**Ducted racing quadcopter drone with a nose camera**

**Who it's for**
- Beginners and families who race indoors and in the garden, steering by a live HD picture on their phone.
- They crash often, near people and furniture. It must arrive ready to fly and survive its first week.

**In the air**
- 6 minutes of hover on one 3.7 V rechargeable cell, at about 20 W. The cell is changed by hand, without tools.
- Full thrust at least 1.4 times the weight.
- Gets up by itself after landing on its back.
- Picture at least 100 degrees wide, received at 60 m. Control reaches 80 m.
- Licence-free bands: 2.4 GHz for control, 5.8 GHz for video.

**Size and mass**
- Within 150 x 150 mm in plan, and 50 mm high when packed.
- No more than 80 g ready to fly.

**Knocks and surroundings**
- 20 N down on the top, from a hard landing on its back.
- 15 N sideways on the rim of a duct, without the blades touching.
- 5 N on the tip of anything that stands up.
- Dry air, 5 to 40 °C.

**Making and cost**
- 30,000 a year.
- Shop price near €180, so parts and labour should stay under €60.
- We mould small plastic goods on our own presses and assemble by hand.
- The tool for the largest piece must open straight, without side cores.
- The assembly line's drivers are set for one screw size.

# The design

**What the brief fixes first**

Energy comes first: 20 W for 0.1 h is 2.0 Wh. A 550 mAh cell at 3.7 V holds 2.04 Wh, weighs 14 g and measures 58 x 16.5 x 6.7 mm.

My mass budget is 65 g. The pieces add up to about 69 g by estimate, so I size with 69 g. Each rotor then lifts 17.2 g, or 0.169 N.

The load cases are 20 N on the roof, 15 N on a duct's lip and 5 N on the tip of the aerial.

**Rotor size against motor torque**

I choose 8.5 x 20 mm coreless brushed motors, driving the propellers directly. Each is rated at 0.85 mN·m.

- A propeller of 21.8 mm radius sweeps 1,490 mm². Ideal hover power is 0.169^1.5 / √(2 x 1.2 x 0.00149) = 1.16 W.
- I estimate 0.8 mN·m at 22,000 rpm, which is 1.84 W at the shaft.
- At the 2 A limit the estimate is 28,000 rpm and 1.3 mN·m. Thrust follows speed squared: (28/22)² = 1.6 times the weight.
- Torque follows weight, so the motors' rating is reached at 69 x 0.85 / 0.8 = 73 g. That limit is tighter than the brief's 80 g.

**Layout choices**

| Question | Chosen | Alternative | Why it loses |
|---|---|---|---|
| Plan size | 135 x 130 mm | Scaled up to 150 mm | Torque grows with radius: 0.8 x 150/135 = 0.89 mN·m, over the rating |
| Motors | Brushed, 4 transistors each to reverse | Brushless, 6 each | 24 transistors instead of 16, and dearer motors; the cost aim rules it out |
| Chassis | One moulding with ducts and motor cups | Plate with four separate ducts | More pieces, joints and hand labour |
| Cell | Under the boards | Under the roof | Fits the height, but lies between the video board's heat spreader and the roof's grille |
| Video aerials | In a folding fin | Fixed upright fin | 54 mm high, over the packed limit of 50 |

The rotors stand 85 mm apart lengthwise and 80 mm across. Diagonal pairs turn the same way.

**A frame from a mould that opens straight**

The frame is PA6, because its clips and latch must spring and its ducts must take knocks. Deck and duct walls are 0.8 mm, and the tub's walls 1.3 mm.

A closed battery sleeve would need a long side core. Instead, the cradle's floors and latch lie under openings in the deck, so the upper mould half reaches them from above.

Each duct has a 45 mm bore and is 9.8 mm deep. Four spokes, 2.5 mm deep, carry the motor cup. At the foot, three are 0.9 mm thick; the fourth is 1.4 mm and carries the motor's leads. The blades clear the bore by 0.8 mm.

The 8.5 mm can is pressed into an 8.41 mm seat and between ribs on an 8.32 mm circle. Two clips hook over its top edge. The cups also carry the rubber feet, so there are no separate legs.

**Changing the cell by hand**

The bay is 17.5 x 7.3 mm, which leaves 0.5 mm beside the cell on each side and 0.6 mm above it. Foam at the nose presses the cell against two catches, 1.5 mm high, on a sprung tongue.

The tongue is 20.5 mm long, with a neck 6 x 1.5 mm in section. With damp nylon at 1.2 GPa, dropping the catches by 1.5 mm, 12.6 mm from the root, takes about 2.4 N at the tip. A fingernail can do that.

**Propellers that press on and lever off**

Each four-bladed PA6 propeller has a 0.95 mm bore on the 1 mm shaft, 4.3 mm deep. The hub stops on the shaft's end, which sets the blade height. It turns 0.7 mm above the motor's bush, and a forked lever enters there to remove it.

**Two boards and their heat**

The flight board sits on grommets, to keep motor vibration from the gyroscope. The video board stands 3.9 mm above it, face to face.

The video rails draw 0.35 x 3.3 + 0.3 x 1.5 + 0.8 x 1.1 = 2.5 W. Two soft pads carry chip heat into a 0.4 mm aluminium spreader under the roof's grille and louvres.

**Aerials and leads**

The control aerial is a 31 mm wire, a quarter wave at 2.4 GHz. It passes down through the deck, clear of both boards. Two 0.81 mm coaxial leads run through the roof into the fin.

The canopy pinches the 1.2 mm supply leads by 0.2 mm in a notch of the tail wall, to keep a tug on the plug off the solder; its hold on their slippery FEP is still to be tested. A four-wire harness joins the boards.

**Pieces and processes**

At 30,000 a year, moulds and dies pay for themselves.

| Piece | Material | Process | What it asks of the shape |
|---|---|---|---|
| Frame | PA6 | Injection moulding | Everything drawn along z |
| Canopy, fin | PC-ABS | Injection moulding | Drafted vents; slides only for the pin holes |
| Propellers, two hands in two colours | PA6 | Injection moulding | 0.5 mm trailing edge, so that it fills |
| Camera holder | ABS | Injection moulding | Drawn along the lens axis |
| Feet | Natural rubber | Rubber moulding | Hollow head that strips from the mould |
| Boards | FR4, six layers | Placed and reflowed | Flat, 0.8 mm |
| Heat spreader | Aluminium 5052-H32 | Stamping | One gauge, 0.4 mm inner bends |
| Thermal pads | Filled EPDM | Die cutting | Plain outlines |
| Battery pad, sensor foam | Foam | Die cutting | Plain outlines |
| Antenna covers | PC film | Die cutting | One outline for both arms |

Motors, cell, camera, connectors, aerials, fin pin, grommets and sleeves are bought. All 14 screws are 1.4 x 6 mm.

**Assembly and service**

1. Battery pad, feet and motors go into the frame.
2. The flight board is screwed down, then the motors and harness are plugged in.
3. The video board follows, then its harness plug, the spreader and their shared screws.
4. The camera goes on in its holder, then the ribbon's plug.
5. The canopy, with the fin already pinned, is held over the frame while the coaxial plugs are pressed on, then screwed on from below.
6. Propellers, cell and supply plug come last.

With the cell out, four screws open the craft for repair. Propellers come off without opening it.

**Check against the brief**

| Target | Verdict |
|---|---|
| 6 minutes, 20 W | Missed by estimate. 4 x 1.25 A for the motors plus 0.8 A for electronics is 5.8 A: 21.5 W, and 5.7 minutes with the cell run flat. The cell must grow, and its bay with it: at the full 80 g, (5 x 80/69 + 0.8) A x 0.1 h = 660 mAh is the bare least, before any reserve. That is 24 W, unless the new motors waste less |
| Cell changed without tools | Met, about 2.4 N at the latch, and 2.4 x 3/1.2 = 6 N while the nylon is dry, at 3 GPa; a fingernail manages both |
| Thrust 1.4 times weight | To be tested with the new motors. Estimate 1.6 with the present ones, falling to 1.4 with the cell at 3.5 V; at the full 80 g these become 1.6 x 69/80 = 1.38 and 1.2, which is too little |
| Gets up from its back | Missed by estimate, clearly on a low cell and barely on a full one. To tip over its side ducts, leaning on the raised fin, it needs about 69 x 55/105 / 2 = 18 g from each of two reversed rotors; the estimate at 3.5 V is 15.6 g, and on a full cell 15.6 x 1.6/1.4 = 17.8 g, so the new motors must give more |
| Picture 100 degrees wide | Not shown. The module's maker must confirm that its 117 degrees run across the picture; along its diagonal they may leave less than 100 across, and then a wider one is needed. The front ducts enter its edges from about 51 degrees off axis, just outside the 100, but 1.4 degrees sooner for each millimetre that the lens's pupil lies behind its front |
| 60 m picture, 80 m control | To be tested |
| 2.4 and 5.8 GHz | Aerials chosen for both bands. Licence-free use also limits the radiated power, which must be measured before release |
| 150 x 150 mm, 50 mm packed | Met: 135 x 130 mm, about 42 mm with the fin folded |
| 80 g | To be weighed again. It is about 69 g as drawn, 4 g over my own budget; 5 g of duct and 14 x 110/550 = 3 g of cell make it 77 g, before the cell's reserve, the larger spreader, the new motors and any guards |
| 20 N on top | To be tested |
| 15 N on a duct | Missed. The ring springs into the blades |
| 5 N on the fin | To be tested. 5 x 16.2 = 81 N·mm puts 33 N on one lug's toe, or 34 MPa |
| 5 to 40 °C | Missed by estimate at 40 °C, and to be tested. The memory runs an estimated 47 K over the air in hover, so at 40 °C it reaches 87 °C. The hottest video chips come to an estimated 125 °C, which is their limit. The heat spreader needs more surface, at the cost of some grams, to hold the memory's rise under 85 - 40 = 45 K and bring those chips clear of their limit |
| Largest tool without side cores | Met as drawn: the frame, 135 x 130 mm, is shaped along z alone, and its barbs and beads of about 0.2 mm are meant to spring off the steel |
| One screw size | Met: all 14 are 1.4 x 6 mm |
| Ready to fly, survives its first week near people | Open. Charger and hand controller aren't in the model, and must be chosen and priced. Repeated crashes must be tested with the thicker ducts. A finger can reach the blades from above and below: guards must be added, or the motors' cut-off at a stall proved to prevent injury |
| €60 | Not costed. The one-piece frame and few fasteners serve it; the dearer motors, larger cell, charger and hand controller work against it, and must be priced first |

The thin ducts save weight, but can't stay on a craft that crashes near people. Doubling their 0.8 mm walls adds about 4 x 1.3 = 5 g, which takes the craft to 74 g and past the motors' rating. Hover torque already has only 6% in hand.

So the duct walls must be thickened until 15 N leaves the blades free, by a thickness still to be worked out and tested. The motors must give way to dearer ones, rated for at least 0.8 x 80/69 = 0.93 mN·m to carry the brief's full 80 g, and able at 3.5 V to lift 1.4 x 80 = 112 g and to turn the 80 g craft over. The model that follows has none of the changes asked for here and in the table, and can't be released without them.

Above 85 °C the encoder lowers the bit rate in flight, and on the ground it goes to standby. That protects the chips at the cost of the picture.

Three more points stay open before tooling and board release:
- The pin orders of the encoder and radio must be set from their makers' data.
- The motor shunts are read without an amplifier.
- Frame and canopy moulds have steep shut-offs.

design.py (build123d, millimetres) builds the pieces and their assembly, and ends with product, the parts list, where each made piece names the folder of its shop programs. Its other words: bodies: what moves as one, the first standing still; joins: how the copies of a body hold; joints: a tree, each at 0 in the pose drawn; after: joints that move first; holds_by: the pair that keeps a setting, or hand, or load; loose: taken away before the rest moves; stops: copies that meet at the end of a range; followers: pushed along until they touch; cables: drawn only; order: each copy with the way it comes from, and how far; show: about six seconds of the product at work; comes_out: pulls right out; bends: pressed aside as the other moves; limbs: a latch, tab or flap that bends as part of its piece; yearly: how many are made in a year; spec: the ratings, loads, sizes and flows of such a product; drives: what moves each axis; tools: tool points with their payload; balances: it walks, flies, swims or balances; tolerances: datums, sizes and fits that matter, by piece. Part 1 of 2:

FILE: design.py
"""Ducted camera racing quadcopter. The nose points to -x, the feet stand on z = 0."""

import functools
import math

from build123d import *


# ---- rotors
ROTOR_X, ROTOR_Y = 42.5, 40
SPOKE_ANGLE = 34  # the inboard spoke, from the long axis
CORNERS = {"front left": (-1, -1), "front right": (-1, 1), "rear right": (1, 1), "rear left": (1, -1)}
CLOCKWISE = ("front left", "rear right")  # seen from above
BLADE_ANGLES = {"front left": 10, "front right": 35, "rear right": 40, "rear left": 20}

# ---- frame
DUCT_BOTTOM, DUCT_TOP = 19.9, 29.7
DUCT_BORE_R, DUCT_WALL, LIP_R, LIP_FOOT, LIP_EDGE = 22.5, 0.8, 25, 27.5, 28.9
SPOKE_Z, SPOKE_HIGH, SPOKE_T, LEAD_SPOKE_T = 21.5, 2.5, 0.9, 1.4
CUP_R, CUP_TOP, SLEEVE_BOTTOM, CUP_FLOOR, CUP_BOTTOM = 5.15, 24.2, 14, 3.4, 2.6
CUP_BORE, CUP_GRIP, CUP_FREE, CUP_DRAFT, LEDGE_D, CUP_WINDOW = 8.41, 2.5, 8.56, 0.55, 6.6, 110  # the foot of the bore and four ribs grip an 8.5 mm motor can
RIB_CIRCLE, RIB_R = 8.32, 0.5
CLIP_ANGLES, CLIP_W, CLIP_SLIT, CLIP_ROOT, CLIP_TOP, CLIP_BARB = (45, 225), 2, 1, 19.6, 25.25, 0.22  # two of the ribs lie on sprung fingers that hook over the can
LEAD_D, LEAD_GAP, LEAD_BEAD = 0.6, 1.1, 0.2  # tabs pinch each motor's pair of leads, and beads close the gap under it
DECK_Z, DECK_T, RIM_Z, WALL_T = 24.1, 0.8, LIP_EDGE, 1.3
DECK_TOP = DECK_Z + DECK_T
SIDE_Y, ARM_X, ARM_R, ARM_SWEEP = 20, 7.4, 21.2, 52
NOSE_WALL = [(-41.5, 6.9), (-39.8, 12.1), (-35.8, 18.5)]
TAIL_X, TAIL_CORNER = 37.5, (34, 19.5)
SIDE_TABS = (-9, 6, 8.7)
TIES, TIE_T = [((-33.6, 9.2), (-33.6, 22)), ((24.5, 10), (32.5, 22))], 1  # webs as deep as the ducts tie them to the cradle
ARM_RIBS, ARM_RIB_Z = (-ARM_X, ARM_X), 20.5  # under the deck, from the cradle to the arms' roots
SUPPLY_Z, SUPPLY_LEAD_D, SUPPLY_PINCH, SUPPLY_BOW_X = 27.4, 1.2, 0.2, TAIL_X + 0.8  # the canopy clamps the supply leads in a notch of the tail wall, and they turn down where the clamp ends

# ---- the battery's cradle and latch
BAY_FRONT, BAY_END, BAY_W, BAY_Z, BAY_WALL, BAY_FLOOR, BAY_FLARE, BAY_DRAFT = -33.2, 25.5, 17.5, 16.8, 0.9, 0.8, 1, 0.6
STRAP_END, RAILS, RAIL_Y, LEAD_IN_L, LEAD_IN_H = -28.7, [(-17.5, 0.5), (15, 19)], 5.6, 2.5, 0.6
LATCH_STRAP, LATCH_ROOT, LATCH_END, LATCH_W, LATCH_T, LATCH_HEAD = 5, 15, 35.5, 6, 1.5, 9.8
LATCH_Z = BAY_Z - 0.15  # the cell lies on the rails, and leaves the latch free to close
CATCH_Y, CATCH_H, CATCH_L, LATCH_OPEN = 3.6, 1.5, 5.2, 8  # a catch on each side of the plug; the latch opens by so many degrees
BATTERY_L, BATTERY_W, BATTERY_H = 58, 16.5, 6.7
BATTERY_PAD, PAD_FITTED, OVERTRAVEL = (5.5, 12, 4), 2.8, 0.7  # foam at the nose presses the cell against the catches
BATTERY_X = BAY_FRONT + PAD_FITTED
BATTERY_Z, BATTERY_END = BAY_Z + BATTERY_H / 2, BATTERY_X + BATTERY_L

# ---- screws and bosses
SCREW_D, SCREW_L, PILOT_D, CLEAR_D, BOSS_D = 1.4, 6, 1.1, 1.6, 3.2
CANOPY_SCREWS = [(-30, -13.3), (-30, 13.3), (28, -7.8), (28, 7.8)]
FLIGHT_SCREWS = [(x, y) for x in (-13.8, 13.8) for y in (-11.3, 11.3)]
VIDEO_SCREW_X, VIDEO_SCREW_Y = 21.5, 8.8
VIDEO_SCREWS = [(x, y) for x in (-VIDEO_SCREW_X, VIDEO_SCREW_X) for y in (-VIDEO_SCREW_Y, VIDEO_SCREW_Y)]
PROP_POST, GATE_POST, POST_D = (-23.3, 0), (-27.1, 0), 2.6  # one props the video board under its ribbon socket; the sprue is cut from the other, ahead of the board
DECK_RIB = [GATE_POST, PROP_POST, (-15.6, 16.3), (9, 16.3), (17.5, 21.2)]
HOLDER_X, HOLDER_SCREW_Y = -36.5, 9
WELL_D, WELL_TOP, WELL_COLLAR = 3.2, 27.7, 0.7

# ---- canopy
SHELL = 1.1
FLANKS = [  # z, nose x, half width, tail x
    (28, -43.1, 20.9, 38.7), (30.8, -42.8, 20.6, 38.6), (33.6, -42.1, 19.8, 38.4),
    (36.4, -40.7, 18.2, 38.1), (39.2, -38.1, 15.7, 37.7), (42, -34.3, 12.6, 37.2)]
NOSE_DEPTH, NOSE_FULLNESS, TAIL_BOW = 15, 2.3, 4.4
ROOF = [  # x, crown z, spine's edge y and z, foot of the bevel y and z, shoulder z at y = 18
    (-45, 41.4, 9.6, 39.7, 11.9, 36.7, 35.2), (-34, 41.5, 9.5, 39.7, 11.8, 36.7, 35.4),
    (-20, 41.5, 9.4, 39.7, 11.8, 36.7, 35.6), (-7, 41.3, 9.0, 39.6, 11.4, 36.8, 36),
    (3, 41, 7.9, 39.6, 11.0, 37.1, 36.3), (13, 40.4, 7.1, 39.4, 10.5, 37.3, 36.5),
    (24, 39.3, 6.7, 38.6, 9.8, 37.2, 36.2), (31, 38.1, 6.4, 37.6, 9.2, 36.6, 35.4),
    (36, 35.3, 6.3, 35.1, 9.0, 34.7, 34.3), (41, 34.1, 6.3, 33.9, 9.0, 33.5, 33.1)]
RAMP = [(-46, 40.9, 11.2, 38.8), (-34, 41.2, 10.6, 39.1), (-24, 41, 9.8, 39.2), (-14, 40.3, 8.5, 38.9), (-4, 39, 7.5, 38.1)]  # x, middle z, half width, edge z
SCOOP_X, SCOOP_R, SCOOP_BEAD_R, SCOOP_BEAD_H = -6.3, 35, 0.8, 0.35
ARCH_W, ARCH_SPRING, ARCH_TOP, ARCH_BROW_X, ARCH_DIP = 13.6, 31.2, 39.6, -37.6, 20  # its ceiling dips inward, so that the brow isn't a feather edge
LOUVRES, LOUVRE_T, LOUVRE_DEPTH, LOUVRE_TAPER = 12, 1.35, 2.2, 4  # the bars' roots are no thinner than the shell, so that they fill
LOUVRE_INNER, LOUVRE_OUTER = (-18.0, 4.0), (-14.4, 3.55)  # first x and pitch at each end
WINDOW_INNER = [(-20, 12.5), (0, 11.8), (13, 11.2), (24, 10.5), (32, 9.9)]
WINDOW_OUTER = [(-17, 17.2), (0, 17.4), (16, 17.1), (25, 16.4), (28, 15.2)]
GRILLE_X, GRILLE_PITCH, GRILLE_SLOT, GRILLE_HALF, GRILLE_RIB_Y, GRILLE_RIB_T = 11.8, 3.9, 2.7, (7.8, 7.5, 7.1, 6.6), 4.6, 1.2
TAIL_VENT = [(33.0, 9.6), (35.4, 9.6), (34.6, 12.6), (31.0, 14.8)]
LIP_CLEAR = 0.4
LIP_NOTCHES = [[(-42, 16.5), (-37, 12.8), (-26.4, 18), (-26.4, 23), (-42, 23)],  # their ends are square to the wall
               [(38.3, 16.2), (38.3, 23), (26.4, 23), (26.4, 18), (33.5, 14.4)]]

# ---- fin, drawn about its pivot: x along the chord, z up
PIVOT_X, PIVOT_Z, FIN_RAKE = 36.8, 35.8, 22
FIN_FOLD, BUFFER_W, BUFFER_H = 90 - FIN_RAKE, 8, 1.1  # it folds level, until its crossbar meets a buffer on the tail
FIN_T, FIN_BASE, FIN_TOP, FIN_SPREAD, FIN_KNEE_Y, FIN_BEND_R = 1.9, 3.2, 21.4, 21, 9.3, 3.6
FIN_FRONT, FIN_CHORD, FIN_SWEEP, FIN_TIP_BREAK, FIN_TIP_R = -2.7, 9.9, 18.5, 0.9, 3.5
LUG_Y, LUG_T, LUG_R, LUG_TOE, ROOT_R, SLOT_FLOOR, SLOT_FRONT = 5.5, 1.2, 2.3, 2.9, 0.4, 2.45, 4.05
PIN_D, PIN_L, PIN_HOLE, PIN_LEAD, EYE_D, EAR_R, EAR_T = 1, 12, 0.99, 0.12, 1.1, 1.5, 1.7
PIN_HOLE_BAND = (-0.01, 0.05)  # within the largest hole that ISO 8750 allows this pin
EAR_Y, SLOT_Y = LUG_Y - LUG_T / 2 - 0.1, LUG_Y + LUG_T / 2 + 0.4
DETENT_FROM, DETENT_H, DETENT_FLANK, DETENT_PRELOAD, LUG_FLEX = 1.2, 0.32, 30, 0.02, 3.5  # a rib on each ear clicks into its lug, raised and folded
GROOVE_X, GROOVE_W, POCKET_W, POCKET_DEPTH, POCKET_TO = 5.2, 0.9, 1.8, 0.98, 7.5  # for the antenna leads and their soldered ends
ANTENNA_W, ANTENNA_FROM, ANTENNA_TO, ANTENNA_T, FILM_T = 5.4, 3.5, 16, 0.15, 0.175  # along the arm

# ---- propeller
PROP_R, BLADES, PROP_Z = 21.8, 4, 26
HUB_R, HUB_CYLINDER, HUB_H, HUB_FLAT_R, HUB_BLEND, HUB_VENT = 4.7, 3, 6.5, 3.1, 1, 0.6
SHAFT_BORE, SHAFT_BORE_BAND = 0.95, (-0.03, 0.03)  # tight on a 1 mm shaft even when damp and warm; a forked lever under the hub takes it off
BLADE = [  # radius, width in plan, pitch angle and thickness, which swells into the hub
    (3.6, 3, 26, 1.5), (5.6, 3.8, 26, 0.9), (8, 4.6, 26, 0.7), (12.5, 5.4, 20, 0.62), (17, 5.2, 16, 0.6), (22.4, 3.6, 13, 0.6)]
BLADE_EDGE = 0.5  # round in front; the thinnest land that the mould fills
BLADE_Z, BLADE_CAMBER = 1.5, 0.045

# ---- camera
LENS_Z, BARREL_D, BARREL_FRONT, HOLDER_REAR, HOLDER_LUG_T = 31.6, 12, -43.6, -30.5, 1.2
LENS_D, LENS_FRONT, GLASS_D, SENSOR_W, SENSOR_X = 7.4, -42.4, 4.7, 9.2, -35.5

# ---- motor: coreless 8520
MOTOR_D, MOTOR_L, MOTOR_EDGE, MOTOR_Z, SHAFT_D, SHAFT_OUT = 8.5, 20, 0.4, 4.7, 1, 5.6
FOOT_D, FOOT_NECK, FOOT_BARB, FOOT_CORE = 5, 3.6, 4.8, 1.8

# ---- boards and battery
BOARD_T, BOARD_R = 0.8, 2
FLIGHT_L, FLIGHT_W, FLIGHT_Z = 34, 29, 26.4
GROMMET_D, GROMMET_WAIST, GROMMET_LIP = 3.8, 2.5, 0.7
SLEEVE_D, SLEEVE_T, SLEEVE_L, SLEEVE_HEAD = 2, 0.2, 2, 3.2  # shorter than the grommet, which it squeezes by 0.2
VIDEO_L, VIDEO_W, VIDEO_Z = 51, 24, 31.1
FLIGHT_TOP, VIDEO_TOP, SLEEVE_Z = FLIGHT_Z + BOARD_T, VIDEO_Z + BOARD_T, FLIGHT_Z + (BOARD_T - SLEEVE_L) / 2
PLUG_PITCH, SOCKET_FRONT, SOCKET_BACK, SOCKET_H, SOCKET_WALL = 1.2, 2.57, 2.03, 1.55, 0.35  # Molex Pico-EZmate 78171 and 78172, mated from above
MOTOR_SOCKET_X, SOCKET_Y, PLUG_GRIP, PLUG_LEAD_Z = 7.5, 11.3, 0.03, 0.95
HARNESS_X, VIDEO_SOCKET_Y = 0.5, -9.35
SUPPLY_PADS, SUPPLY_HOLE = [(15, -1.6), (15, 1.6)], 1.1  # plus, minus
AERIAL_PAD, AERIAL_D, AERIAL_L, AERIAL_GUIDE_Z, WIRE_HOLE, BAROMETER = (-3.3, 13.1), 0.8, 31, 21.5, 0.5, (1.9, -4.8)  # a quarter wave at 2.4 GHz
ENCODER_AT, ENCODER_W, ENCODER_H = (-6, 0), 11, 1.25
RIBBON_SOCKET, RIBBON_STACK, COAX_SOCKETS = (-22.6, 0), 1, [(23.1, -2.7), (23.1, 2.7)]
SPREADER_T, SPREADER_R, SPREADER_RISE, SPREADER_L, SPREADER_LEG, SPREADER_BEND_X = 0.4, 0.4, 2, 34, 4.4, 18
SPREADER_W, SPREADER_END = 2 * VIDEO_SCREW_Y + SPREADER_LEG, VIDEO_SCREW_X + 2.2
SPREADER_VENT, SPREADER_VENT_D = (9, 0), 2.5
PAD_T, PAD_R, FOAM_W, FOAM_T = 1, 0.6, 4.5, 3.5  # the foam hangs under the video board and lies on the pressure sensor
RADIO_PAD, RADIO_PAD_AT = (15, 8, 1.25), (9.3, -1)  # stuck under the spreader, and squeezed onto the memory and the radio, which stand 1 high
SUPPLY_PLUG_END = 7.5


def tan(degrees):
    return math.tan(math.radians(degrees))


def polar(r, degrees):
    return r * math.cos(math.radians(degrees)), r * math.sin(math.radians(degrees))


def between(points, x):
    """The y of a chain of straight lines at x."""
    k = max([0] + [i for i, p in enumerate(points[:-1]) if p[0] <= x])
    (x0, y0), (x1, y1) = points[k], points[k + 1]
    return y0 + (y1 - y0) * (x - x0) / (x1 - x0)


def even(rows, count):
    """Rows at even steps of their first size, on curves that never overshoot the given ones."""
    rates = [[(v - u) / (b[0] - a[0]) for u, v in zip(a, b)] for a, b in zip(rows, rows[1:])]
    slopes = [rates[0], *([2 * p * q / (p + q) if p * q > 0 else 0 for p, q in zip(a, b)] for a, b in zip(rates, rates[1:])), rates[-1]]
    out = []
    for i in range(count):
        x = rows[0][0] + (rows[-1][0] - rows[0][0]) * i / (count - 1)
        k = max(j for j in range(len(rows) - 1) if rows[j][0] <= x)
        h = rows[k + 1][0] - rows[k][0]
        t = (x - rows[k][0]) / h
        out.append([(1 + 2 * t) * (1 - t) ** 2 * a + t * (1 - t) ** 2 * h * p + t * t * (3 - 2 * t) * b + t * t * (t - 1) * h * q
                    for a, b, p, q in zip(rows[k], rows[k + 1], slopes[k], slopes[k + 1])])
    return out


def prism(points, z0, z1, draft=0):
    """An outline at z0, drawn to z1 and narrowing by the draft."""
    face = Face(Wire.make_polygon([(x, y, z0) for x, y in points]))
    face = face if face.normal_at().Z * (z1 - z0) > 0 else -face
    way = Vector(0, 0, z1 - z0)
    return Solid.extrude_taper(face, way, draft) if draft else Solid.extrude(face, way)


def block(x0, x1, y0, y1, z0, z1, draft=0):
    return prism([(x0, y0), (x1, y0), (x1, y1), (x0, y1)], z0, z1, draft)


def side_prism(points, y0, y1):
    """An outline of (x, z), drawn from y0 to y1."""
    return Solid.extrude(Face(Wire.make_polygon([(x, y0, z) for x, z in points])), (0, y1 - y0, 0))


def turned(points):
    """An outline of (r, z) turned about Z."""
    return Solid.revolve(Face(Wire.make_polygon([(r, 0, z) for r, z in points])), 360, Axis.Z)


def peg(at, d, z0, z1, draft=0):
    """A round post, or a hole's pin: d across at z0, narrowing toward z1."""
    return Pos(*at) * turned([(0, z0), (d / 2, z0), (d / 2 - abs(z1 - z0) * tan(draft), z1), (0, z1)])


def pilot(at, z, depth):
    """The hole for a thread-forming screw, with its lead-in; depth is negative downward."""
    way = math.copysign(1, depth)
    return Pos(*at) * turned([(0, z), (SCREW_D / 2, z), (PILOT_D / 2, z + 0.3 * way), (PILOT_D / 2, z + depth), (0, z + depth)])


def both(*shapes):
    """Each shape and its mirror image on the other side of the craft."""
    return [s for shape in shapes for s in (shape, shape.mirror(Plane.XZ))]


def rotor_at(corner):
    sx, sy = CORNERS[corner]
    return sx * ROTOR_X, sy * ROTOR_Y


def pod_place(corner):
    """A rotor's axis, with x along its inboard spoke."""
    sx, sy = CORNERS[corner]
    x, y = polar(1, SPOKE_ANGLE)
    return Location((*rotor_at(corner), 0), (0, 0, math.degrees(math.atan2(-sy * y, -sx * x))))


# ================================================================ frame

def duct_air():
    """The air in a duct, out to the middle of its wall and lip."""
    middle = DUCT_BORE_R + DUCT_WALL / 2
    return turned([(0, SPOKE_Z), (middle, SPOKE_Z), (middle + 0.15, LIP_FOOT + 0.3), (middle + 0.7, LIP_EDGE - 0.1),
                   (LIP_R - 0.3, LIP_EDGE + 0.3), (LIP_R - 0.3, DUCT_TOP + 1), (0, DUCT_TOP + 1)])


def cup_windows(z0, z1, draft=0):
    window = prism([(-0.2, 0), polar(12, -CUP_WINDOW / 2), polar(12, CUP_WINDOW / 2)], z0, z1, draft)
    return [window, Rot(Z=180) * window]


def cup_bore():
    """The motor's seat, the ledge that it stops on, the hole for the foot and the slits beside the clips. Only faces without draft grip."""
    r, free, grip = CUP_BORE / 2, CUP_FREE / 2, MOTOR_Z + CUP_GRIP
    mouth = free + (CLIP_TOP - grip) * tan(CUP_DRAFT)
    bore = turned([(0, CUP_BOTTOM), (FOOT_NECK / 2, CUP_BOTTOM), (FOOT_NECK / 2, CUP_FLOOR), (LEDGE_D / 2, CUP_FLOOR), (LEDGE_D / 2, MOTOR_Z),
                   (r, MOTOR_Z), (r, grip), (free, grip + 0.3), (mouth, CLIP_TOP), (0, CLIP_TOP)])
    rib = turned([(0, SLEEVE_BOTTOM), (RIB_R, SLEEVE_BOTTOM), (RIB_R, CUP_TOP - 1.4), (0.2, CUP_TOP - 0.4), (0, CUP_TOP - 0.4)])
    # a clip's rib ends in a barb that lies on the can's rolled edge
    edge = MOTOR_Z + MOTOR_L - MOTOR_EDGE + (MOTOR_D - RIB_CIRCLE) / 2
    sections = [(0, SLEEVE_BOTTOM), (0, edge), (-CLIP_BARB, edge + CLIP_BARB), (-CLIP_BARB, edge + CLIP_BARB + 0.1), (0.15, CLIP_TOP)]
    hook = Solid.make_loft([Wire.make_circle(RIB_R, Plane((x, 0, z))) for x, z in sections], ruled=True)
    slits = both(block(r - 0.7, CUP_R + 0.4, CLIP_W / 2, CLIP_W / 2 + CLIP_SLIT, CLIP_ROOT, CLIP_TOP, -0.6))
    bore = bore.fuse(*(w & peg((0, 0), CUP_BORE, CUP_FLOOR, MOTOR_Z) for w in cup_windows(1, SLEEVE_BOTTOM, 1))).clean()
    bore = bore.fuse(*(Rot(Z=a) * slit for a in CLIP_ANGLES for slit in slits))
    return bore.cut(*(Rot(Z=a + turn) * Pos(RIB_CIRCLE / 2 + RIB_R, 0) * shape for a in CLIP_ANGLES for turn, shape in ((0, hook), (90, rib))))


def lead_jaw(x0, x1, top, z):
    """On a tab at +y: a V that seats the leads passing at z, and the bead under them."""
    seat, tip = LEAD_GAP / 2 + 0.03, LEAD_GAP / 2 - LEAD_BEAD
    return Rot(Z=90) * side_prism([(seat + 0.2, top), (tip, top), (seat, z), (tip, z - LEAD_D + 0.05), (tip, z - LEAD_D - 0.05), (seat + 0.2, z - 1.3)], -x1, -x0)


@functools.cache
def motor_pod():
    """Duct, spokes and motor cup; the motor's leads run along +x."""
    inner, outer = DUCT_BORE_R, DUCT_BORE_R + DUCT_WALL
    with BuildPart() as pod:
        with BuildSketch(Plane.XZ):
            with BuildLine():
                Polyline((outer + 0.15, LIP_FOOT), (outer, DUCT_BOTTOM), (inner + 0.03, DUCT_BOTTOM), (inner, SPOKE_Z), (inner + 0.1, LIP_FOOT))
                RadiusArc((inner + 0.1, LIP_FOOT), (LIP_R - 0.4, DUCT_TOP), 2.4)
                RadiusArc((LIP_R - 0.4, DUCT_TOP), (LIP_R, DUCT_TOP - 0.4), 0.45)
                Line((LIP_R, DUCT_TOP - 0.4), (LIP_R, LIP_EDGE))
                RadiusArc((LIP_R, LIP_EDGE), (outer + 0.15, LIP_FOOT), -1.7)
            make_face()
        revolve(axis=Axis.Z)
        # cup: a sleeve with two clips, and two straps down to the floor
        cup = turned([(0, CUP_BOTTOM), (3.8, CUP_BOTTOM), (CUP_R - 0.2, CUP_BOTTOM + 1.4), (CUP_R, SPOKE_Z), (CUP_R - 0.05, CLIP_TOP), (0, CLIP_TOP)])
        above = peg((0, 0), 3 * CUP_R, CUP_TOP, CLIP_TOP).cut(*(Rot(Z=a) * block(0.5, 2 * CUP_R, -CLIP_W / 2, CLIP_W / 2, CUP_TOP, CLIP_TOP) for a in CLIP_ANGLES))
        add(cup.cut(above, *(w - peg((0, 0), FOOT_D + 0.8, 0, CUP_TOP) for w in cup_windows(1, SLEEVE_BOTTOM, 1))))
        # spokes, each with a flared root and a round gusset on the duct's wall
        gusset = peg((inner + 0.3, 0), 3.2, SPOKE_Z, SPOKE_Z + 3.9, 15) & peg((0, 0), 2 * inner + 0.8, SPOKE_Z, DUCT_TOP)
        for k in range(4):
            half = (SPOKE_T if k else LEAD_SPOKE_T) / 2
            add(Rot(Z=90 * k) * block(CUP_R - 0.5, inner + 0.4, -half, half, SPOKE_Z, SPOKE_Z + SPOKE_HIGH, 1))
            add(Rot(Z=90 * k) * prism([(CUP_R - 0.4, -half - 0.6), (CUP_R + 1, -half), (CUP_R + 1, half), (CUP_R - 0.4, half + 0.6)], SPOKE_Z, SPOKE_Z + SPOKE_HIGH, 1))
            add(Rot(Z=90 * k) * gusset)
        # staggered tabs under the spoke and two under the duct hold the leads
        for r, side in ((7.3, 0), (10.6, 1)):
            tab = [block(r, r + 2.4, LEAD_GAP / 2, 1.4, SPOKE_Z, SPOKE_Z - 2.6, 0.6), block(r, r + 2.4, 0.3, 1.4, SPOKE_Z, SPOKE_Z + 0.9), lead_jaw(r + 0.3, r + 2.1, SPOKE_Z, SPOKE_Z - 0.4)]
            add([both(part)[side] for part in tab])
        tab = Face(Wire.make_polygon([(inner + 0.03, 0, DUCT_BOTTOM), (outer, 0, DUCT_BOTTOM), (outer - 0.03, 0, DUCT_BOTTOM - 2), (inner + 0.05, 0, DUCT_BOTTOM - 2)]))
        add(both(Solid.revolve(tab, 6.7, Axis.Z) & block(0, outer, LEAD_GAP / 2, outer, 0, DUCT_TOP), lead_jaw(inner + 0.07, outer - 0.08, DUCT_BOTTOM, DUCT_BOTTOM - 0.5)))
        add(cup_bore(), mode=Mode.SUBTRACT)
    return pod.part


def side_line():
    """The middle of the side wall on +y: an arm, the straight, an arm."""
    def arm(sx):
        points = [polar(ARM_R, a - 90) for a in (0, ARM_SWEEP / 2, ARM_SWEEP)]
        return [(sx * (ARM_X + x), SIDE_Y + ARM_R + y) for x, y in points]
    front, rear = arm(-1)[::-1], arm(1)
    return [Edge.make_three_point_arc(*front), Edge.make_line(front[-1], rear[0]), Edge.make_three_point_arc(*rear)]


def tail_line():
    x, y = TAIL_CORNER
    return Edge.make_three_point_arc((x, y), (TAIL_X, 0), (x, -y))


def tub_outline():
    """What the walls enclose on +y."""
    nose, side, tail = Edge.make_three_point_arc(*NOSE_WALL), Wire(side_line()), tail_line().trim(0, 0.5)
    gaps = [(nose @ 1, side @ 0), (side @ 1, tail @ 0), (tail @ 1, (NOSE_WALL[0][0], 0)), ((NOSE_WALL[0][0], 0), nose @ 0)]
    face = Face(Wire([nose, *side.edges(), tail, *(Edge.make_line(a, b) for a, b in gaps)]))
    return face if face.normal_at().Z > 0 else -face


def wall(edges):
    """A wall along a line, leaning outward for draft."""
    path = Wire(edges)
    start, out = path @ 0, Vector(0, 0, 1).cross(path % 0)
    lean = (RIM_Z - DECK_Z) * tan(1)
    corners = [(-WALL_T / 2, DECK_Z), (WALL_T / 2, DECK_Z), (WALL_T / 2 + lean, RIM_Z), (-WALL_T / 2 + lean, RIM_Z)]
    return Solid.sweep(Face(Wire.make_polygon([start + out * v + Vector(0, 0, z) for v, z in corners])), path)


def along(start, end):
    """The place of a rib that runs along its x from start to end, and its length."""
    return Location((*start, 0), (0, 0, math.degrees(math.atan2(end[1] - start[1], end[0] - start[0])))), math.dist(start, end)


def ramped_floor(x0, x1, y0, y1, level=BAY_Z, thickness=BAY_FLOOR):
    """Its rear end dips, to lead the cell's nose in."""
    top = [(x0, level), (x1 - LEAD_IN_L, level), (x1, level - LEAD_IN_H)]
    return side_prism(top + [(x, z - thickness) for x, z in top[::-1]], y0, y1)


def bay_floors():
    """The cradle's front strap, its rails, and the strap that carries the latch."""
    half = BAY_W / 2 + BAY_WALL / 2
    rails = both(*(ramped_floor(x0, x1, RAIL_Y, half) for x0, x1 in RAILS))
    return [ramped_floor(BAY_FRONT - BAY_WALL / 2, STRAP_END, -half, half), *rails, block(LATCH_STRAP, LATCH_ROOT, -half, half, LATCH_Z - LATCH_T, LATCH_Z)]


def bay_rooms():
    """The room over each floor of the cradle and over the latch, open through the deck above it."""
    def room(x0, x1, y0, y1, level=BAY_Z):
        dip = side_prism([(x1 - LEAD_IN_L, level), (x1, level), (x1, level - LEAD_IN_H)], y0, y1)
        return block(x0, x1, y0, y1, level, DECK_TOP, -BAY_DRAFT).fuse(dip)
    half, neck, head = BAY_W / 2 + 0.1, LATCH_W / 2 + 0.1, LATCH_HEAD / 2 + 0.1
    rails = both(*(room(x0, x1, RAIL_Y, half) for x0, x1 in RAILS))
    latch = [block(LATCH_STRAP, LATCH_ROOT, -half, half, LATCH_Z, DECK_TOP, -BAY_DRAFT), block(LATCH_ROOT - 1, BATTERY_END, -neck, neck, LATCH_Z, DECK_TOP, -BAY_DRAFT),
             room(BATTERY_END - 1.6, LATCH_END, -head, head, LATCH_Z)]
    return [room(BAY_FRONT, STRAP_END, -half, half), *rails, *latch]


def battery_latch():
    """A sprung tongue under the cell. The cell rides over its two catches, which then stand behind it; a fingernail pulls its end down."""
    x, top, half = BATTERY_END, BAY_Z + CATCH_H, LATCH_HEAD / 2
    catch = side_prism([(x, LATCH_Z), (x, top), (x + 0.7, top), (x + CATCH_L, LATCH_Z)], CATCH_Y, half)
    tongue = block(LATCH_ROOT, x, -LATCH_W / 2, LATCH_W / 2, LATCH_Z - LATCH_T, LATCH_Z)
    return [tongue, ramped_floor(x - 1.5, LATCH_END, -half, half, LATCH_Z, LATCH_T), *both(catch)]


def supply_notch():
    """In the tail wall, for both supply leads side by side."""
    return block(TAIL_X - WALL_T, TAIL_X + WALL_T, -SUPPLY_LEAD_D, SUPPLY_LEAD_D, SUPPLY_Z - (SUPPLY_LEAD_D - SUPPLY_PINCH) / 2, RIM_Z, -3)


def frame_posts():
    """Place, top and depth of hole of each post that a screw goes down into."""
    return [*((at, VIDEO_Z, 6) for at in VIDEO_SCREWS),
            *((at, SLEEVE_Z, 4.5) for at in FLIGHT_SCREWS),
            *(((HOLDER_X, y), LENS_Z - HOLDER_LUG_T / 2, 5.5) for y in (-HOLDER_SCREW_Y, HOLDER_SCREW_Y))]


def aerial_guide():
    r = AERIAL_D / 2 + 0.1
    return Pos(*AERIAL_PAD) * turned([(0, AERIAL_GUIDE_Z), (r, AERIAL_GUIDE_Z), (r + 0.03, DECK_TOP - 0.5), (r + 0.5, DECK_TOP), (0, DECK_TOP)])


def screw_well(at):
    return peg(at, WELL_D + 0.1, DECK_Z, WELL_TOP, 1)


@functools.cache
def make_frame():
    with BuildPart() as frame:
        # deck
        with BuildSketch(Plane.XY.offset(DECK_Z)):
            add(tub_outline())
            for sx in (-1, 1):
                with Locations((sx * ROTOR_X, ROTOR_Y)):
                    Circle(LIP_R + 1.7, mode=Mode.SUBTRACT)
            with BuildSketch(mode=Mode.SUBTRACT):
                with Locations((-22, 24)):
                    RectangleRounded(18, 12, 1)
                with Locations((-ARM_X, SIDE_Y + ARM_R)):
                    Circle(ARM_R + 2, mode=Mode.SUBTRACT)
            mirror(about=Plane.XZ)
            with Locations((-45.5, 0)):
                Rectangle(18, 2 * NOSE_WALL[0][1], mode=Mode.SUBTRACT)
            with Locations((-8.5, 0)):
                RectangleRounded(15, LATCH_W, 2, mode=Mode.SUBTRACT)
        extrude(amount=DECK_T)
        # nose wall, side wall with its arms, tail wall, and the ducts' ties
        add([*both(wall([Edge.make_three_point_arc(*NOSE_WALL)]), wall(side_line())), wall([tail_line()])])
        add(supply_notch(), mode=Mode.SUBTRACT)
        for start, end in TIES:
            place, length = along(start, end)
            tie = [block(0, length, -TIE_T / 2, TIE_T / 2, DECK_Z, z, BAY_DRAFT) for z in (DUCT_BOTTOM, RIM_Z)]
            add(both(*((place * half).cut(*(peg(rotor_at(c), 2 * DUCT_BORE_R + DUCT_WALL, 0, DUCT_TOP) for c in CORNERS)) for half in tie)))
        add(both(*(block(x - 0.9, x + 0.9, SIDE_Y - 0.2, SIDE_Y + 0.6, DECK_Z, DECK_Z - 0.9, 2) for x in SIDE_TABS)))
        # cradle: a wall round three sides with a flared mouth, its floors and the latch
        inner, outer, low, flare = BAY_W / 2, BAY_W / 2 + BAY_WALL, BAY_Z - BAY_FLOOR, RAILS[-1][1] + 0.5
        side = [(BAY_FRONT - BAY_WALL, outer), (flare, outer), (BAY_END, outer + BAY_FLARE), (BAY_END, inner + BAY_FLARE), (flare, inner), (BAY_FRONT + 0.1, inner)]
        add(prism(side + [(x, -y) for x, y in side[::-1]], DECK_Z, low, BAY_DRAFT))
        add(bay_floors())
        add(bay_rooms(), mode=Mode.SUBTRACT)
        add(battery_latch())
        add(both(block(BAY_FRONT - 0.3, BATTERY_X - OVERTRAVEL, 6.6, 7.5, BAY_Z, BATTERY_Z + 2, BAY_DRAFT)))
        for x in ARM_RIBS:
            rib = Rot(Z=90) * side_prism([(inner, DECK_Z), (inner, ARM_RIB_Z), (SIDE_Y - 0.5, DECK_Z - 0.3), (SIDE_Y - 0.5, DECK_Z)], -x - 1, -x + 1)
            add(both(rib & block(x - BAY_WALL / 2, x + BAY_WALL / 2, outer - 0.4, SIDE_Y + 1, DECK_Z, low, BAY_DRAFT)))
        # posts for the boards and the camera
        for at, top, depth in frame_posts():
            add(peg(at, BOSS_D, top, DECK_Z, -0.7))
            if top - depth < DECK_TOP:
                (x, y), way = at, math.copysign(1, at[1])
                add([peg(at, BOSS_D, DECK_Z, top - depth - 0.8, 1), block(x - 0.5, x + 0.5, way * (outer - 0.4), y, DECK_Z, top - depth - 0.8, 1)])
            add(pilot(at, top, -depth), mode=Mode.SUBTRACT)
        add([peg(at, POST_D, VIDEO_Z, DECK_Z, -0.7) for at in (GATE_POST, PROP_POST)])
        # ribs stiffen the deck from these posts to the side walls
        for start, end in zip(DECK_RIB, DECK_RIB[1:]):
            place, length = along(start, end)
            add(both(place * block(-0.4, length + 0.4, -0.8, 0.8, DECK_Z, DECK_TOP + 0.7, 2)))
        # a sleeve leads the control antenna down through the deck, clear of both boards
        add(peg(AERIAL_PAD, AERIAL_D + 1.8, DECK_Z, AERIAL_GUIDE_Z, 1))
        add(aerial_guide(), mode=Mode.SUBTRACT)
        # wells for the canopy's screws, each with a socket that centres the canopy's boss
        for at in CANOPY_SCREWS:
            add(peg(at, WELL_D + 1.9, DECK_Z, RIM_Z + WELL_COLLAR, 1))
            add([screw_well(at), peg(at, CLEAR_D, WELL_TOP, RIM_Z), peg(at, BOSS_D + 0.15, RIM_Z, RIM_Z + WELL_COLLAR, -12)], mode=Mode.SUBTRACT)
        # ducts
        add([pod_place(c) * duct_air() for c in CORNERS], mode=Mode.SUBTRACT)
        add([pod_place(c) * motor_pod() for c in CORNERS])
    return frame.part


# ================================================================ canopy

@functools.cache
def flanks(inset=0.0):
    """Nose, sides and tail, lofted upward through plan outlines."""
    wires = []
    for k, (z, nose, half, tail) in enumerate(FLANKS):
        a, b = FLANKS[max(k - 1, 0)], FLANKS[min(k + 1, len(FLANKS) - 1)]
        nose_in, half_in, tail_in = (inset * math.hypot(1, (b[i] - a[i]) / (b[0] - a[0])) for i in (1, 2, 3))
        depth, nose, half, tail = NOSE_DEPTH - nose_in, nose + nose_in, half - half_in, tail - tail_in
        front = [polar(1, t) for t in (13, 30, 47, 64, 80)]
        side = [(nose + depth * (1 - c ** (2 / NOSE_FULLNESS)), (half - 0.5) * s ** (2 / NOSE_FULLNESS)) for c, s in front]
        side += [(-17, half - 0.2), (0, half), (18, half - 0.15), (tail - TAIL_BOW, half - 0.9)]
        points = [(x, -y, z) for x, y in side[::-1]] + [(nose, 0, z)] + [(x, y, z) for x, y in side]
        steps = [-77, -61, -43, -26, -17, -13, -9.5, -6, -3, 0, 3, 6, 9.5, 13, 17, 26, 43, 61, 77]
        steps = [s + math.copysign(min(abs(s), 17) * 0.75, s) for s in steps]
        wires.append(Wire([Edge.make_spline(points, parameters=steps), Edge.make_three_point_arc(points[-1], (tail, 0, z), points[0])]))
    return Solid.make_loft(wires)


@functools.cache
def roof(inset=0.0):
    """All that lies under the roof: a crowned spine, a bevel on each side of it, and the shoulders."""
    wires = []
    for x, crown, edge_y, edge_z, foot_y, foot_z, shoulder in even(ROOF, 24):
        down = inset * (1.12 if 29 < x < 37 else 1.03)
        far = foot_z + (shoulder - foot_z) * (24 - foot_y) / (18 - foot_y)
        side = [(edge_y - 0.45 * inset, edge_z - down), (foot_y - 0.45 * inset, foot_z - down + 0.05 * inset), (24, far - down), (24, RIM_Z - inset / 2)]
        points = [(x, y, z) for y, z in side] + [(x, -y, z) for y, z in side[::-1]]
        wires.append(Wire([*(Edge.make_line(a, b) for a, b in zip(points, points[1:])), Edge.make_three_point_arc(points[-1], (x, 0, crown - down), points[0])]))
    return Solid.make_loft(wires)


@functools.cache
def ramp(inset=0.0):
    """The air over the front of the spine, which dips into the scoop's mouth."""
    wires = []
    for x, middle, half, edge in RAMP:
        y, z = half + 0.6 * inset, edge - 1.3 * inset
        points = [(x, y, z), (x, y + 2.5, z + 6), (x, -y - 2.5, z + 6), (x, -y, z)]
        wires.append(Wire([*(Edge.make_line(a, b) for a, b in zip(points, points[1:])), Edge.make_three_point_arc(points[-1], (x, 0, middle - inset), points[0])]))
    return Solid.make_loft(wires) & peg((SCOOP_X - SCOOP_R, 0), 2 * SCOOP_R - 0.5 * inset, RIM_Z, 50)


def scoop_bead():
    """The rounded lip over the scoop's mouth; it runs out in the bevels."""
    crown, edge_y, edge_z = (between([(row[0], row[k]) for row in ROOF], SCOOP_X) for k in (1, 2, 3))
    at = lambda y, z: (SCOOP_X - SCOOP_R + math.sqrt((SCOOP_R + 0.6) ** 2 - y * y), y, z + SCOOP_BEAD_H - SCOOP_BEAD_R)
    path = Edge.make_three_point_arc(at(-edge_y + 0.3, edge_z - 0.2), at(0, crown), at(edge_y - 0.3, edge_z - 0.2))
    return Solid.sweep(Face(Wire.make_circle(SCOOP_BEAD_R, Plane(path @ 0, z_dir=path % 0))), path)


def louvre_slots():
    """The slots of one shoulder, from the nose back."""
    def bar(k, shift):
        xi, xo = (first + k * pitch for first, pitch in (LOUVRE_INNER, LOUVRE_OUTER))
        slant = math.hypot(1, (xo - xi) / (between(WINDOW_OUTER, xo) - between(WINDOW_INNER, xi)))
        xi, xo = xi + shift * slant, xo + shift * slant
        return (xi, between(WINDOW_INNER, xi)), (xo, between(WINDOW_OUTER, xo))
    half = LOUVRE_T / 2
    slots = [[*bar(0, -half - 1), *bar(0, -half)[::-1]]]
    slots += [[*bar(k, half), *bar(k + 1, -half)[::-1]] for k in range(LOUVRES - 1)]
    return slots + [[*bar(LOUVRES - 1, half), (26.6, 15.9), (28.2, 14.6), (31.0, between(WINDOW_INNER, 31.0))]]


def grille_cuts():
    """Four cross slots, sunk to the two ribs and open beside them; the last has a closed tongue."""
    cuts, inner, outer = [], GRILLE_RIB_Y - GRILLE_RIB_T / 2, GRILLE_RIB_Y + GRILLE_RIB_T / 2
    for k, half in enumerate(GRILLE_HALF):
        x0 = GRILLE_X + k * GRILLE_PITCH
        x1, last = x0 + GRILLE_SLOT, k == len(GRILLE_HALF) - 1
        crown = between([r[:2] for r in ROOF], x1)
        rib, low, top = crown - 1.15, crown - 4.5, crown + 2
        end = [(x0, half), (x1 - 0.7, half - 0.15), (x1, half - 1)] if last else [(x0, half), (x1, half - 0.25)]
        outside = prism([(x0, outer), *end, (x1, outer)], low, top, -0.7)
        through = [] if last else [block(x0, x1, -inner, inner, low, top, -0.7)]
        grow = (rib - low) * tan(0.7)
        cuts.append(block(x0 - grow, x1 + grow, -outer - 0.1, outer + 0.1, rib, top, -0.7).fuse(*both(outside), *through).clean())
    return cuts


def detent(start, end, sunk=0.0):
    """A low V-rib on the ear's face at +y, from start to end below the pivot; less sunk, it is the groove that it sits in."""
    tip = EAR_Y + DETENT_H - sunk
    half = DETENT_H / tan(DETENT_FLANK) + 0.1
    return prism([(-half, tip - DETENT_H), (-0.1, tip), (0.1, tip), (half, tip - DETENT_H), (half, EAR_Y - 0.3), (-half, EAR_Y - 0.3)], -end, -start)


def lug_slot():
    """The slot for the fin's lug on +y, with room for it to spring. Its floor stops the fin upright."""
    slot = block(PIVOT_X - SLOT_FRONT, 42, EAR_Y, SLOT_Y, PIVOT_Z - SLOT_FLOOR, 42, -0.5)
    return slot - Pos(PIVOT_X, 0, PIVOT_Z) * detent(DETENT_FROM, SLOT_FLOOR)


def lead_slot():
    """The antenna leads leave beside the left lug; their plugs pass it one after the other."""
    return block(33.5, 36.1, -2.7, 0.5, 32.5, 39.5)


def canopy_openings():
    """What is cut from above."""
    vents = both(*(prism(s, 32.9, 39, -LOUVRE_TAPER) for s in louvre_slots()), prism(TAIL_VENT, 32.9, 40, -0.7))
    return [*vents, *grille_cuts(), *both(lug_slot()), lead_slot()]


def rim_notches():
    """What is cut from below: the arch for the lens, and room for the ducts' lips."""
    half, x, deep = ARCH_W / 2, -48, 12.3
    rise = (ARCH_BROW_X - x) * tan(ARCH_DIP)
    foot, spring, haunch = (x, half + 0.1, RIM_Z - 1), (x, half - 0.2, ARCH_SPRING + rise), (x, 4.7, ARCH_TOP - 2.8 + rise)
    left = lambda p: (p[0], -p[1], p[2])
    bow = Edge.make_spline([spring, haunch, (x, 0, ARCH_TOP + rise), left(haunch), left(spring)], tangents=[(0, -0.08, 1), (0, -0.08, -1)])
    arch = Face(Wire([Edge.make_line(foot, spring), bow, Edge.make_line(left(spring), left(foot)), Edge.make_line(left(foot), foot)]))
    return [Solid.extrude(arch, (deep, 0, -deep * tan(ARCH_DIP))), *both(*(prism(notch, RIM_Z - 1, DUCT_TOP + LIP_CLEAR, 2) for notch in LIP_NOTCHES))]


def fin_ears():
    with BuildPart() as ear:
        with BuildSketch(Plane.XZ.offset(-EAR_Y)):
            with Locations((PIVOT_X, PIVOT_Z)):
                Circle(EAR_R)
                Polygon((-EAR_R, 0), (-EAR_R - 0.05, -1.6), (EAR_R, -1.6), (EAR_R, 0), align=None)
        extrude(amount=EAR_T)
    return both(ear.part)


def on_pivot(side, y):
    """On the fin's axis at y on one side, with z toward the middle."""
    return Location((PIVOT_X, side * y, PIVOT_Z), (90 * side, 0, 0))


def pin_hole(side, reach=2):
    """Through one ear, with a lead-in."""
    r = PIN_HOLE / 2
    return on_pivot(side, EAR_Y) * turned([(0, -reach), (r + PIN_LEAD, -reach), (r + PIN_LEAD, 0.05), (r, 0.05 + 2 * PIN_LEAD), (r, EAR_T), (0, EAR_T)])


def supply_rib(z, draft):
    return block(TAIL_X - WALL_T / 2, SUPPLY_BOW_X, -SUPPLY_LEAD_D + 0.05, SUPPLY_LEAD_D - 0.05, RIM_Z, z, draft)


def supply_tongue():
    """The end of a rib inside the tail: it enters the frame's notch and presses on the supply leads."""
    return supply_rib(SUPPLY_Z + (SUPPLY_LEAD_D - SUPPLY_PINCH) / 2, 3)


@functools.cache
def canopy_body():
    buffer = block(PIVOT_X, PIVOT_X + FIN_BASE, -BUFFER_W / 2, BUFFER_W / 2, RIM_Z, RIM_Z + BUFFER_H, 0.7)
    return ((flanks() & roof()).fuse(scoop_bead()) - ramp()).fuse(*fin_ears(), buffer, supply_tongue())


@functools.cache
def canopy_room():
    """The inside, less the depth of louvres and grille, the bosses, the seats of the fin, and the rib and tongue that clamp the supply leads."""
    shoulder = [(-22.1, 11.1), (0, 10.35), (24, 9.05), (32.8, 8.4), (29.6, 15.2), (26, 19), (-17.7, 19), (-17.7, 17.6)]
    grille = [(GRILLE_X - 1.2, -8.9), (27.5, -7.7), (27.5, 7.7), (GRILLE_X - 1.2, 8.9)]
    deep = [*both(prism(shoulder, 32.5, 42, -1) - roof(LOUVRE_DEPTH)), prism(grille, 36.5, 42, -1) - roof(LOUVRE_DEPTH).moved(Pos(Z=-0.35))]
    bosses = [peg(at, BOSS_D, RIM_Z, 39.5, -1) - pilot(at, RIM_Z, 6) for at in CANOPY_SCREWS]
    seats = both(block(PIVOT_X - SLOT_FRONT - 1.1, 40, LUG_Y - 2.5, SLOT_Y + 1, PIVOT_Z - SLOT_FLOOR - 1, 39.5, -1))
    return (flanks(SHELL) & roof(SHELL)).cut(ramp(SHELL)).cut(*deep).cut(*bosses, *seats, supply_rib(PIVOT_Z, -1), supply_tongue())


@functools.cache
def make_canopy():
    with BuildPart() as canopy:
        add(canopy_body())
        add(canopy_room(), mode=Mode.SUBTRACT)
        add(rim_notches(), mode=Mode.SUBTRACT)
        add(canopy_openings(), mode=Mode.SUBTRACT)
        add([pin_hole(side) for side in (-1, 1)], mode=Mode.SUBTRACT)
    return canopy.part


# ================================================================ fin

def fin_vee(inset=0.0):
    """The room above the fin's outer face, moved in by inset, along the whole chord."""
    base, top = FIN_BASE + inset, FIN_TOP + 4
    knee = FIN_KNEE_Y - inset * tan(45 - FIN_SPREAD / 2)
    tip = knee + (top - base) * tan(FIN_SPREAD)
    with BuildPart() as vee:
        with BuildSketch(Plane.YZ) as outline:
            Polygon((-knee, base), (knee, base), (tip, top), (-tip, top), align=None)
            fillet(outline.vertices().group_by(Axis.Y)[0], FIN_BEND_R - inset)
        extrude(amount=20, both=True)
    return vee.part


def fin_edge_x(z):
    return FIN_FRONT + (z - FIN_BASE) * tan(FIN_SWEEP)


def arm_plane():
    """On the outer face of the arm on +y: x along the chord, y up the arm, z into it."""
    c, s = polar(1, FIN_SPREAD)
    return Plane((0, FIN_KNEE_Y, FIN_BASE), x_dir=(1, 0, 0), z_dir=(0, -c, s))

def arm_outline(width, low, high):
    """A strip on the arm's plane, swept back like the arm."""
    middle = lambda up: fin_edge_x(FIN_BASE + up * polar(1, FIN_SPREAD)[0]) + FIN_CHORD / 2
    return [(middle(low) - width / 2, low), (middle(low) + width / 2, low), (middle(high) + width / 2, high), (middle(high) - width / 2, high)]


def antenna_outline(margin=0.0):
    return [(*p, PAD_R) for p in arm_outline(ANTENNA_W + 2 * margin, ANTENNA_FROM - margin, ANTENNA_TO + margin)]


def cover_outline():
    """The arm's whole flat outer face, with the radius of each corner."""
    low, high = FIN_BEND_R * tan(45 - FIN_SPREAD / 2), (FIN_TOP - FIN_TIP_BREAK - FIN_BASE) / polar(1, FIN_SPREAD)[0]
    return [(*p, r) for p, r in zip(arm_outline(FIN_CHORD - 0.2, low + 0.1, high - 0.1), (PAD_R, PAD_R, PAD_R, FIN_TIP_R - 0.9))]


def antenna_recesses():
    """A recess in each arm that runs out at its foot, the pocket under it for the solder joint, and the groove for the leads."""
    outline = [p[:2] for p in antenna_outline(0.1)]
    run = 1.2 * ANTENNA_T / tan(FIN_SPREAD)
    mouth = [(x + dx, y + dy) for (x, y), (dx, dy) in zip(outline, ((-0.2, -run), (0.05, -run), (0.2, 0), (-0.05, 0)))]
    recess = Solid.make_loft([Wire.make_polygon([(x, y, z) for x, y in pts]) for pts, z in ((mouth, 0), (outline, ANTENNA_T))], ruled=True)
    groove = (fin_vee() - fin_vee(GROOVE_W)) & block(GROOVE_X - GROOVE_W / 2, GROOVE_X + GROOVE_W / 2, -20, 20, 0, FIN_BASE + ANTENNA_FROM)
    top = FIN_BASE + POCKET_TO * polar(1, FIN_SPREAD)[0]
    pocket = (fin_vee() - fin_vee(POCKET_DEPTH)) & block(GROOVE_X - POCKET_W / 2, GROOVE_X + POCKET_W / 2, FIN_KNEE_Y, 20, 0, top)
    return [*both(arm_plane() * recess, pocket), groove]


def fin_lug():
    """The lug on +y. Its toe, ahead of the pivot, stands on the slot's floor when the fin is upright."""
    def on_floor(ahead):
        (x, z), (dx, dz) = polar(SLOT_FLOOR, FIN_RAKE - 90), polar(ahead, FIN_RAKE)
        return x - dx, z - dz
    top, under, behind = FIN_BASE + 0.3, polar(LUG_R, FIN_RAKE - 90), (LUG_R, 0)
    chain = [behind, (LUG_R + 0.03, 1.9), (LUG_R + 1.5, top), (FIN_FRONT + 0.15, top), (FIN_FRONT + 0.4, -2.8), on_floor(LUG_TOE), on_floor(LUG_TOE - 0.9), under]
    wires = []
    for side in (-1, 1):
        at = lambda x, z: (x, LUG_Y + side * (LUG_T / 2 + (z - FIN_BASE) * tan(0.6)), z)
        edges = [Edge.make_line(at(*p), at(*q)) for p, q in zip(chain, chain[1:])]
        wires.append(Wire([*edges, Edge.make_three_point_arc(at(*under), at(*polar(LUG_R, -30)), at(*behind))]))
    return Solid.make_loft(wires, ruled=True)


def fin_eye(side, reach=1):
    """Through one lug, with a lead-in for the pin."""
    r, face = EYE_D / 2, LUG_Y + LUG_T / 2 - 0.1
    return Rot(X=-90 * side) * turned([(0, EAR_Y), (r, EAR_Y), (r, face - PIN_LEAD), (r + PIN_LEAD, face), (r + PIN_LEAD, face + reach), (0, face + reach)])


def detent_grooves():
    """In each lug's inner face, where the rib stands with the fin raised and with it folded."""
    return both(*(Rot(Y=-FIN_RAKE - fold) * detent(DETENT_FROM - 0.1, LUG_R + 1, DETENT_PRELOAD) for fold in (0, FIN_FOLD)))


@functools.cache
def make_fin():
    with BuildPart() as fin:
        with BuildSketch(Plane.XZ) as side:
            low = FIN_BASE - 1
            Polygon((fin_edge_x(low), low), (fin_edge_x(low) + FIN_CHORD, low), (fin_edge_x(FIN_TOP) + FIN_CHORD, FIN_TOP), (fin_edge_x(FIN_TOP), FIN_TOP), align=None)
            fillet(side.vertices().group_by(Axis.Y)[-1].sort_by(Axis.X)[0], FIN_TIP_R)
            chamfer(side.vertices().sort_by(Axis.X)[-1], FIN_TIP_BREAK)
        extrude(amount=20, both=True)
        add(fin_vee(), mode=Mode.INTERSECT)
        add(fin_vee(FIN_T), mode=Mode.SUBTRACT)
        # the tips are bevelled above their widest line
        widest = FIN_TOP - FIN_TIP_BREAK
        y = FIN_KNEE_Y + (widest - FIN_BASE) * tan(FIN_SPREAD)
        with BuildSketch(Plane.YZ):
            Polygon((y, widest), (y + 1, widest), (y + 1, FIN_TOP), (y - 0.3, FIN_TOP), align=None)
            mirror(about=Plane.YZ)
        extrude(amount=20, both=True, mode=Mode.SUBTRACT)
        add(both(fin_lug()))
        fillet([e for e in fin.edges(Select.NEW).filter_by(Axis.X) if abs(e.center().Z - FIN_BASE) < 0.01], ROOT_R)
        add([*antenna_recesses(), *detent_grooves(), fin_eye(-1), fin_eye(1)], mode=Mode.SUBTRACT)
    return fin.part


# ================================================================ propellers

def blade_curve(r, width, pitch, lifts=(0, 0, 0)):
    """Trailing edge, middle and leading edge of a cambered section of an anticlockwise blade, each lifted off the camber line."""
    rise, steep = width / 2 * tan(pitch), math.hypot(1, tan(pitch))
    line = [(-width / 2, -rise), (0, BLADE_CAMBER * width), (width / 2, rise)]
    return [(r, y, BLADE_Z + z + lift * steep) for (y, z), lift in zip(line, lifts)]


def blade():
    wires = []
    for *row, thick in BLADE:
        top, under = (blade_curve(*row, [side * t / 2 for t in (BLADE_EDGE, thick, BLADE_EDGE)]) for side in (1, -1))
        nose = Vector(blade_curve(*row)[2]) + Vector(0, BLADE_EDGE / 2, 0)
        wires.append(Wire([Edge.make_three_point_arc(*top), Edge.make_three_point_arc(top[2], nose, under[2]),
                           Edge.make_three_point_arc(*under[::-1]), Edge.make_line(under[0], top[0])]))
    return Solid.make_loft(wires) & peg((0, 0), 2 * PROP_R, -2, 6)


def hub_room():
    """The hub is cored out from below round the shaft's boss."""
    return turned([(1.3, 0), (HUB_R - 0.9, 0), (HUB_R - 1, HUB_CYLINDER + 0.3), (HUB_FLAT_R - 0.3, HUB_H - 1), (1.4, HUB_H - 1)])


def shaft_bore():
    """A press fit on a 1 mm motor shaft. Its shoulder stops on the shaft's end, which sets the plane of the blades."""
    r, deep = SHAFT_BORE / 2, MOTOR_Z + MOTOR_L + SHAFT_OUT - PROP_Z
    return turned([(0, 0), (r + 0.2, 0), (r, 0.3), (r, deep), (HUB_VENT / 2, deep), (HUB_VENT / 2, HUB_H), (0, HUB_H)])


@functools.cache
def make_propeller_ccw():
    with BuildPart() as propeller:
        with BuildSketch(Plane.XZ) as hub:
            with BuildLine():
                Polyline((HUB_FLAT_R, HUB_H), (0, HUB_H), (0, 0), (HUB_R, 0), (HUB_R, HUB_CYLINDER))
                RadiusArc((HUB_R, HUB_CYLINDER), (HUB_FLAT_R, HUB_H), -4.9)
            make_face()
            fillet(hub.vertices().sort_by_distance((HUB_FLAT_R, HUB_H, 0))[0], HUB_BLEND)
        revolve(axis=Axis.Z)
        with PolarLocations(0, BLADES):
            add(blade())
        add([hub_room(), shaft_bore()], mode=Mode.SUBTRACT)
    return propeller.part


@functools.cache
def make_propeller_cw():
    with BuildPart() as propeller:
        add(make_propeller_ccw().mirror(Plane.XZ))
    return propeller.part


# ================================================================ camera

def along_lens(points):
    """An outline of (r, x) turned about the lens's axis, which is the X of the camera's pieces."""
    return Solid.revolve(Face(Wire.make_polygon([(x, r, 0) for r, x in points])), 360, Axis.X)


def square_along_lens(width, x0, x1, draft=0):
    return Rot(Y=90) * block(-width / 2, width / 2, -width / 2, width / 2, x0, x1, draft)


def holder_room():
    """The seat of the camera module, from behind."""
    return along_lens([(0, LENS_FRONT), (LENS_D / 2 + 0.04, LENS_FRONT), (LENS_D / 2 + 0.1, SENSOR_X), (0, SENSOR_X)]).fuse(
        square_along_lens(SENSOR_W + 0.15, SENSOR_X, HOLDER_REAR, -0.7))


@functools.cache
def make_camera_holder():
    r, lens = BARREL_D / 2, LENS_D / 2
    with BuildPart() as holder:
        # barrel, with a stepped hood in front of the lens
        steps = [(lens + 0.04 + 0.4 * (k + e), LENS_FRONT - 0.3 * (k + 1)) for k in range(3) for e in (0.3, 1)]
        add(along_lens([(0, HOLDER_X), (r, HOLDER_X), (r - 0.1, BARREL_FRONT), (lens + 1.4, BARREL_FRONT), *steps[::-1], (lens + 0.04, LENS_FRONT), (0, LENS_FRONT)]))
        # box for the sensor and two lugs
        add(square_along_lens(BARREL_D + 0.1, HOLDER_X, HOLDER_REAR, 0.7))
        with BuildSketch():
            with Locations((HOLDER_X, 0)):
                RectangleRounded(3.8, 2 * HOLDER_SCREW_Y + 3.8, 1.2)
                with Locations((0, -HOLDER_SCREW_Y), (0, HOLDER_SCREW_Y)):
                    Circle(CLEAR_D / 2, mode=Mode.SUBTRACT)
        extrude(amount=HOLDER_LUG_T / 2, both=True)
        fillet([e for e in holder.edges(Select.NEW) if abs(abs(e.center().Z) - HOLDER_LUG_T / 2) < 0.01 and abs(e.center().Y) < r + 0.3], ROOT_R)
        add(holder_room(), mode=Mode.SUBTRACT)
    return holder.part


def make_camera_module():
    with BuildPart() as module:
        add(along_lens([(0, LENS_FRONT + 0.8), (GLASS_D / 2, LENS_FRONT + 0.8), (GLASS_D / 2, LENS_FRONT), (LENS_D / 2, LENS_FRONT), (LENS_D / 2, SENSOR_X), (0, SENSOR_X)]))
        add(square_along_lens(SENSOR_W, SENSOR_X, HOLDER_REAR))
    return module.part


def make_lens_glass():
    with BuildPart() as glass:
        with BuildSketch():
            with BuildLine():
                Polyline((LENS_FRONT - 0.3, 0), (LENS_FRONT + 0.8, 0), (LENS_FRONT + 0.8, GLASS_D / 2), (LENS_FRONT + 0.3, GLASS_D / 2))
                TangentArc((LENS_FRONT - 0.3, 0), (LENS_FRONT + 0.3, GLASS_D / 2), tangent=(0, 1))
            make_face()
        revolve(axis=Axis.X)
    return glass.part


# ================================================================ motors

def make_motor_can():
    """Drawn steel can, end cap with the brushes, and the fixed magnet with a sintered bush at each end."""
    r, top, bore = MOTOR_D / 2, MOTOR_L, SHAFT_D / 2 + 0.02
    with BuildPart() as can:
        add(turned([(0, 0), (r - 0.3, 0), (r, 0.3), (r, top - MOTOR_EDGE), (r - MOTOR_EDGE, top), (1.2, top), (1.1, top + 0.6), (bore, top + 0.6),
                    (bore, 5.6), (2.9, 5.6), (2.9, top - 2), (1.4, top - 2), (1.4, top - 0.5), (r - 0.5, top - 0.5), (r - 0.5, 3.2),
                    (1.3, 3.2), (1.3, 1.8), (bore, 1.8), (bore, 0.7), (0, 0.7)]))
    return can.part
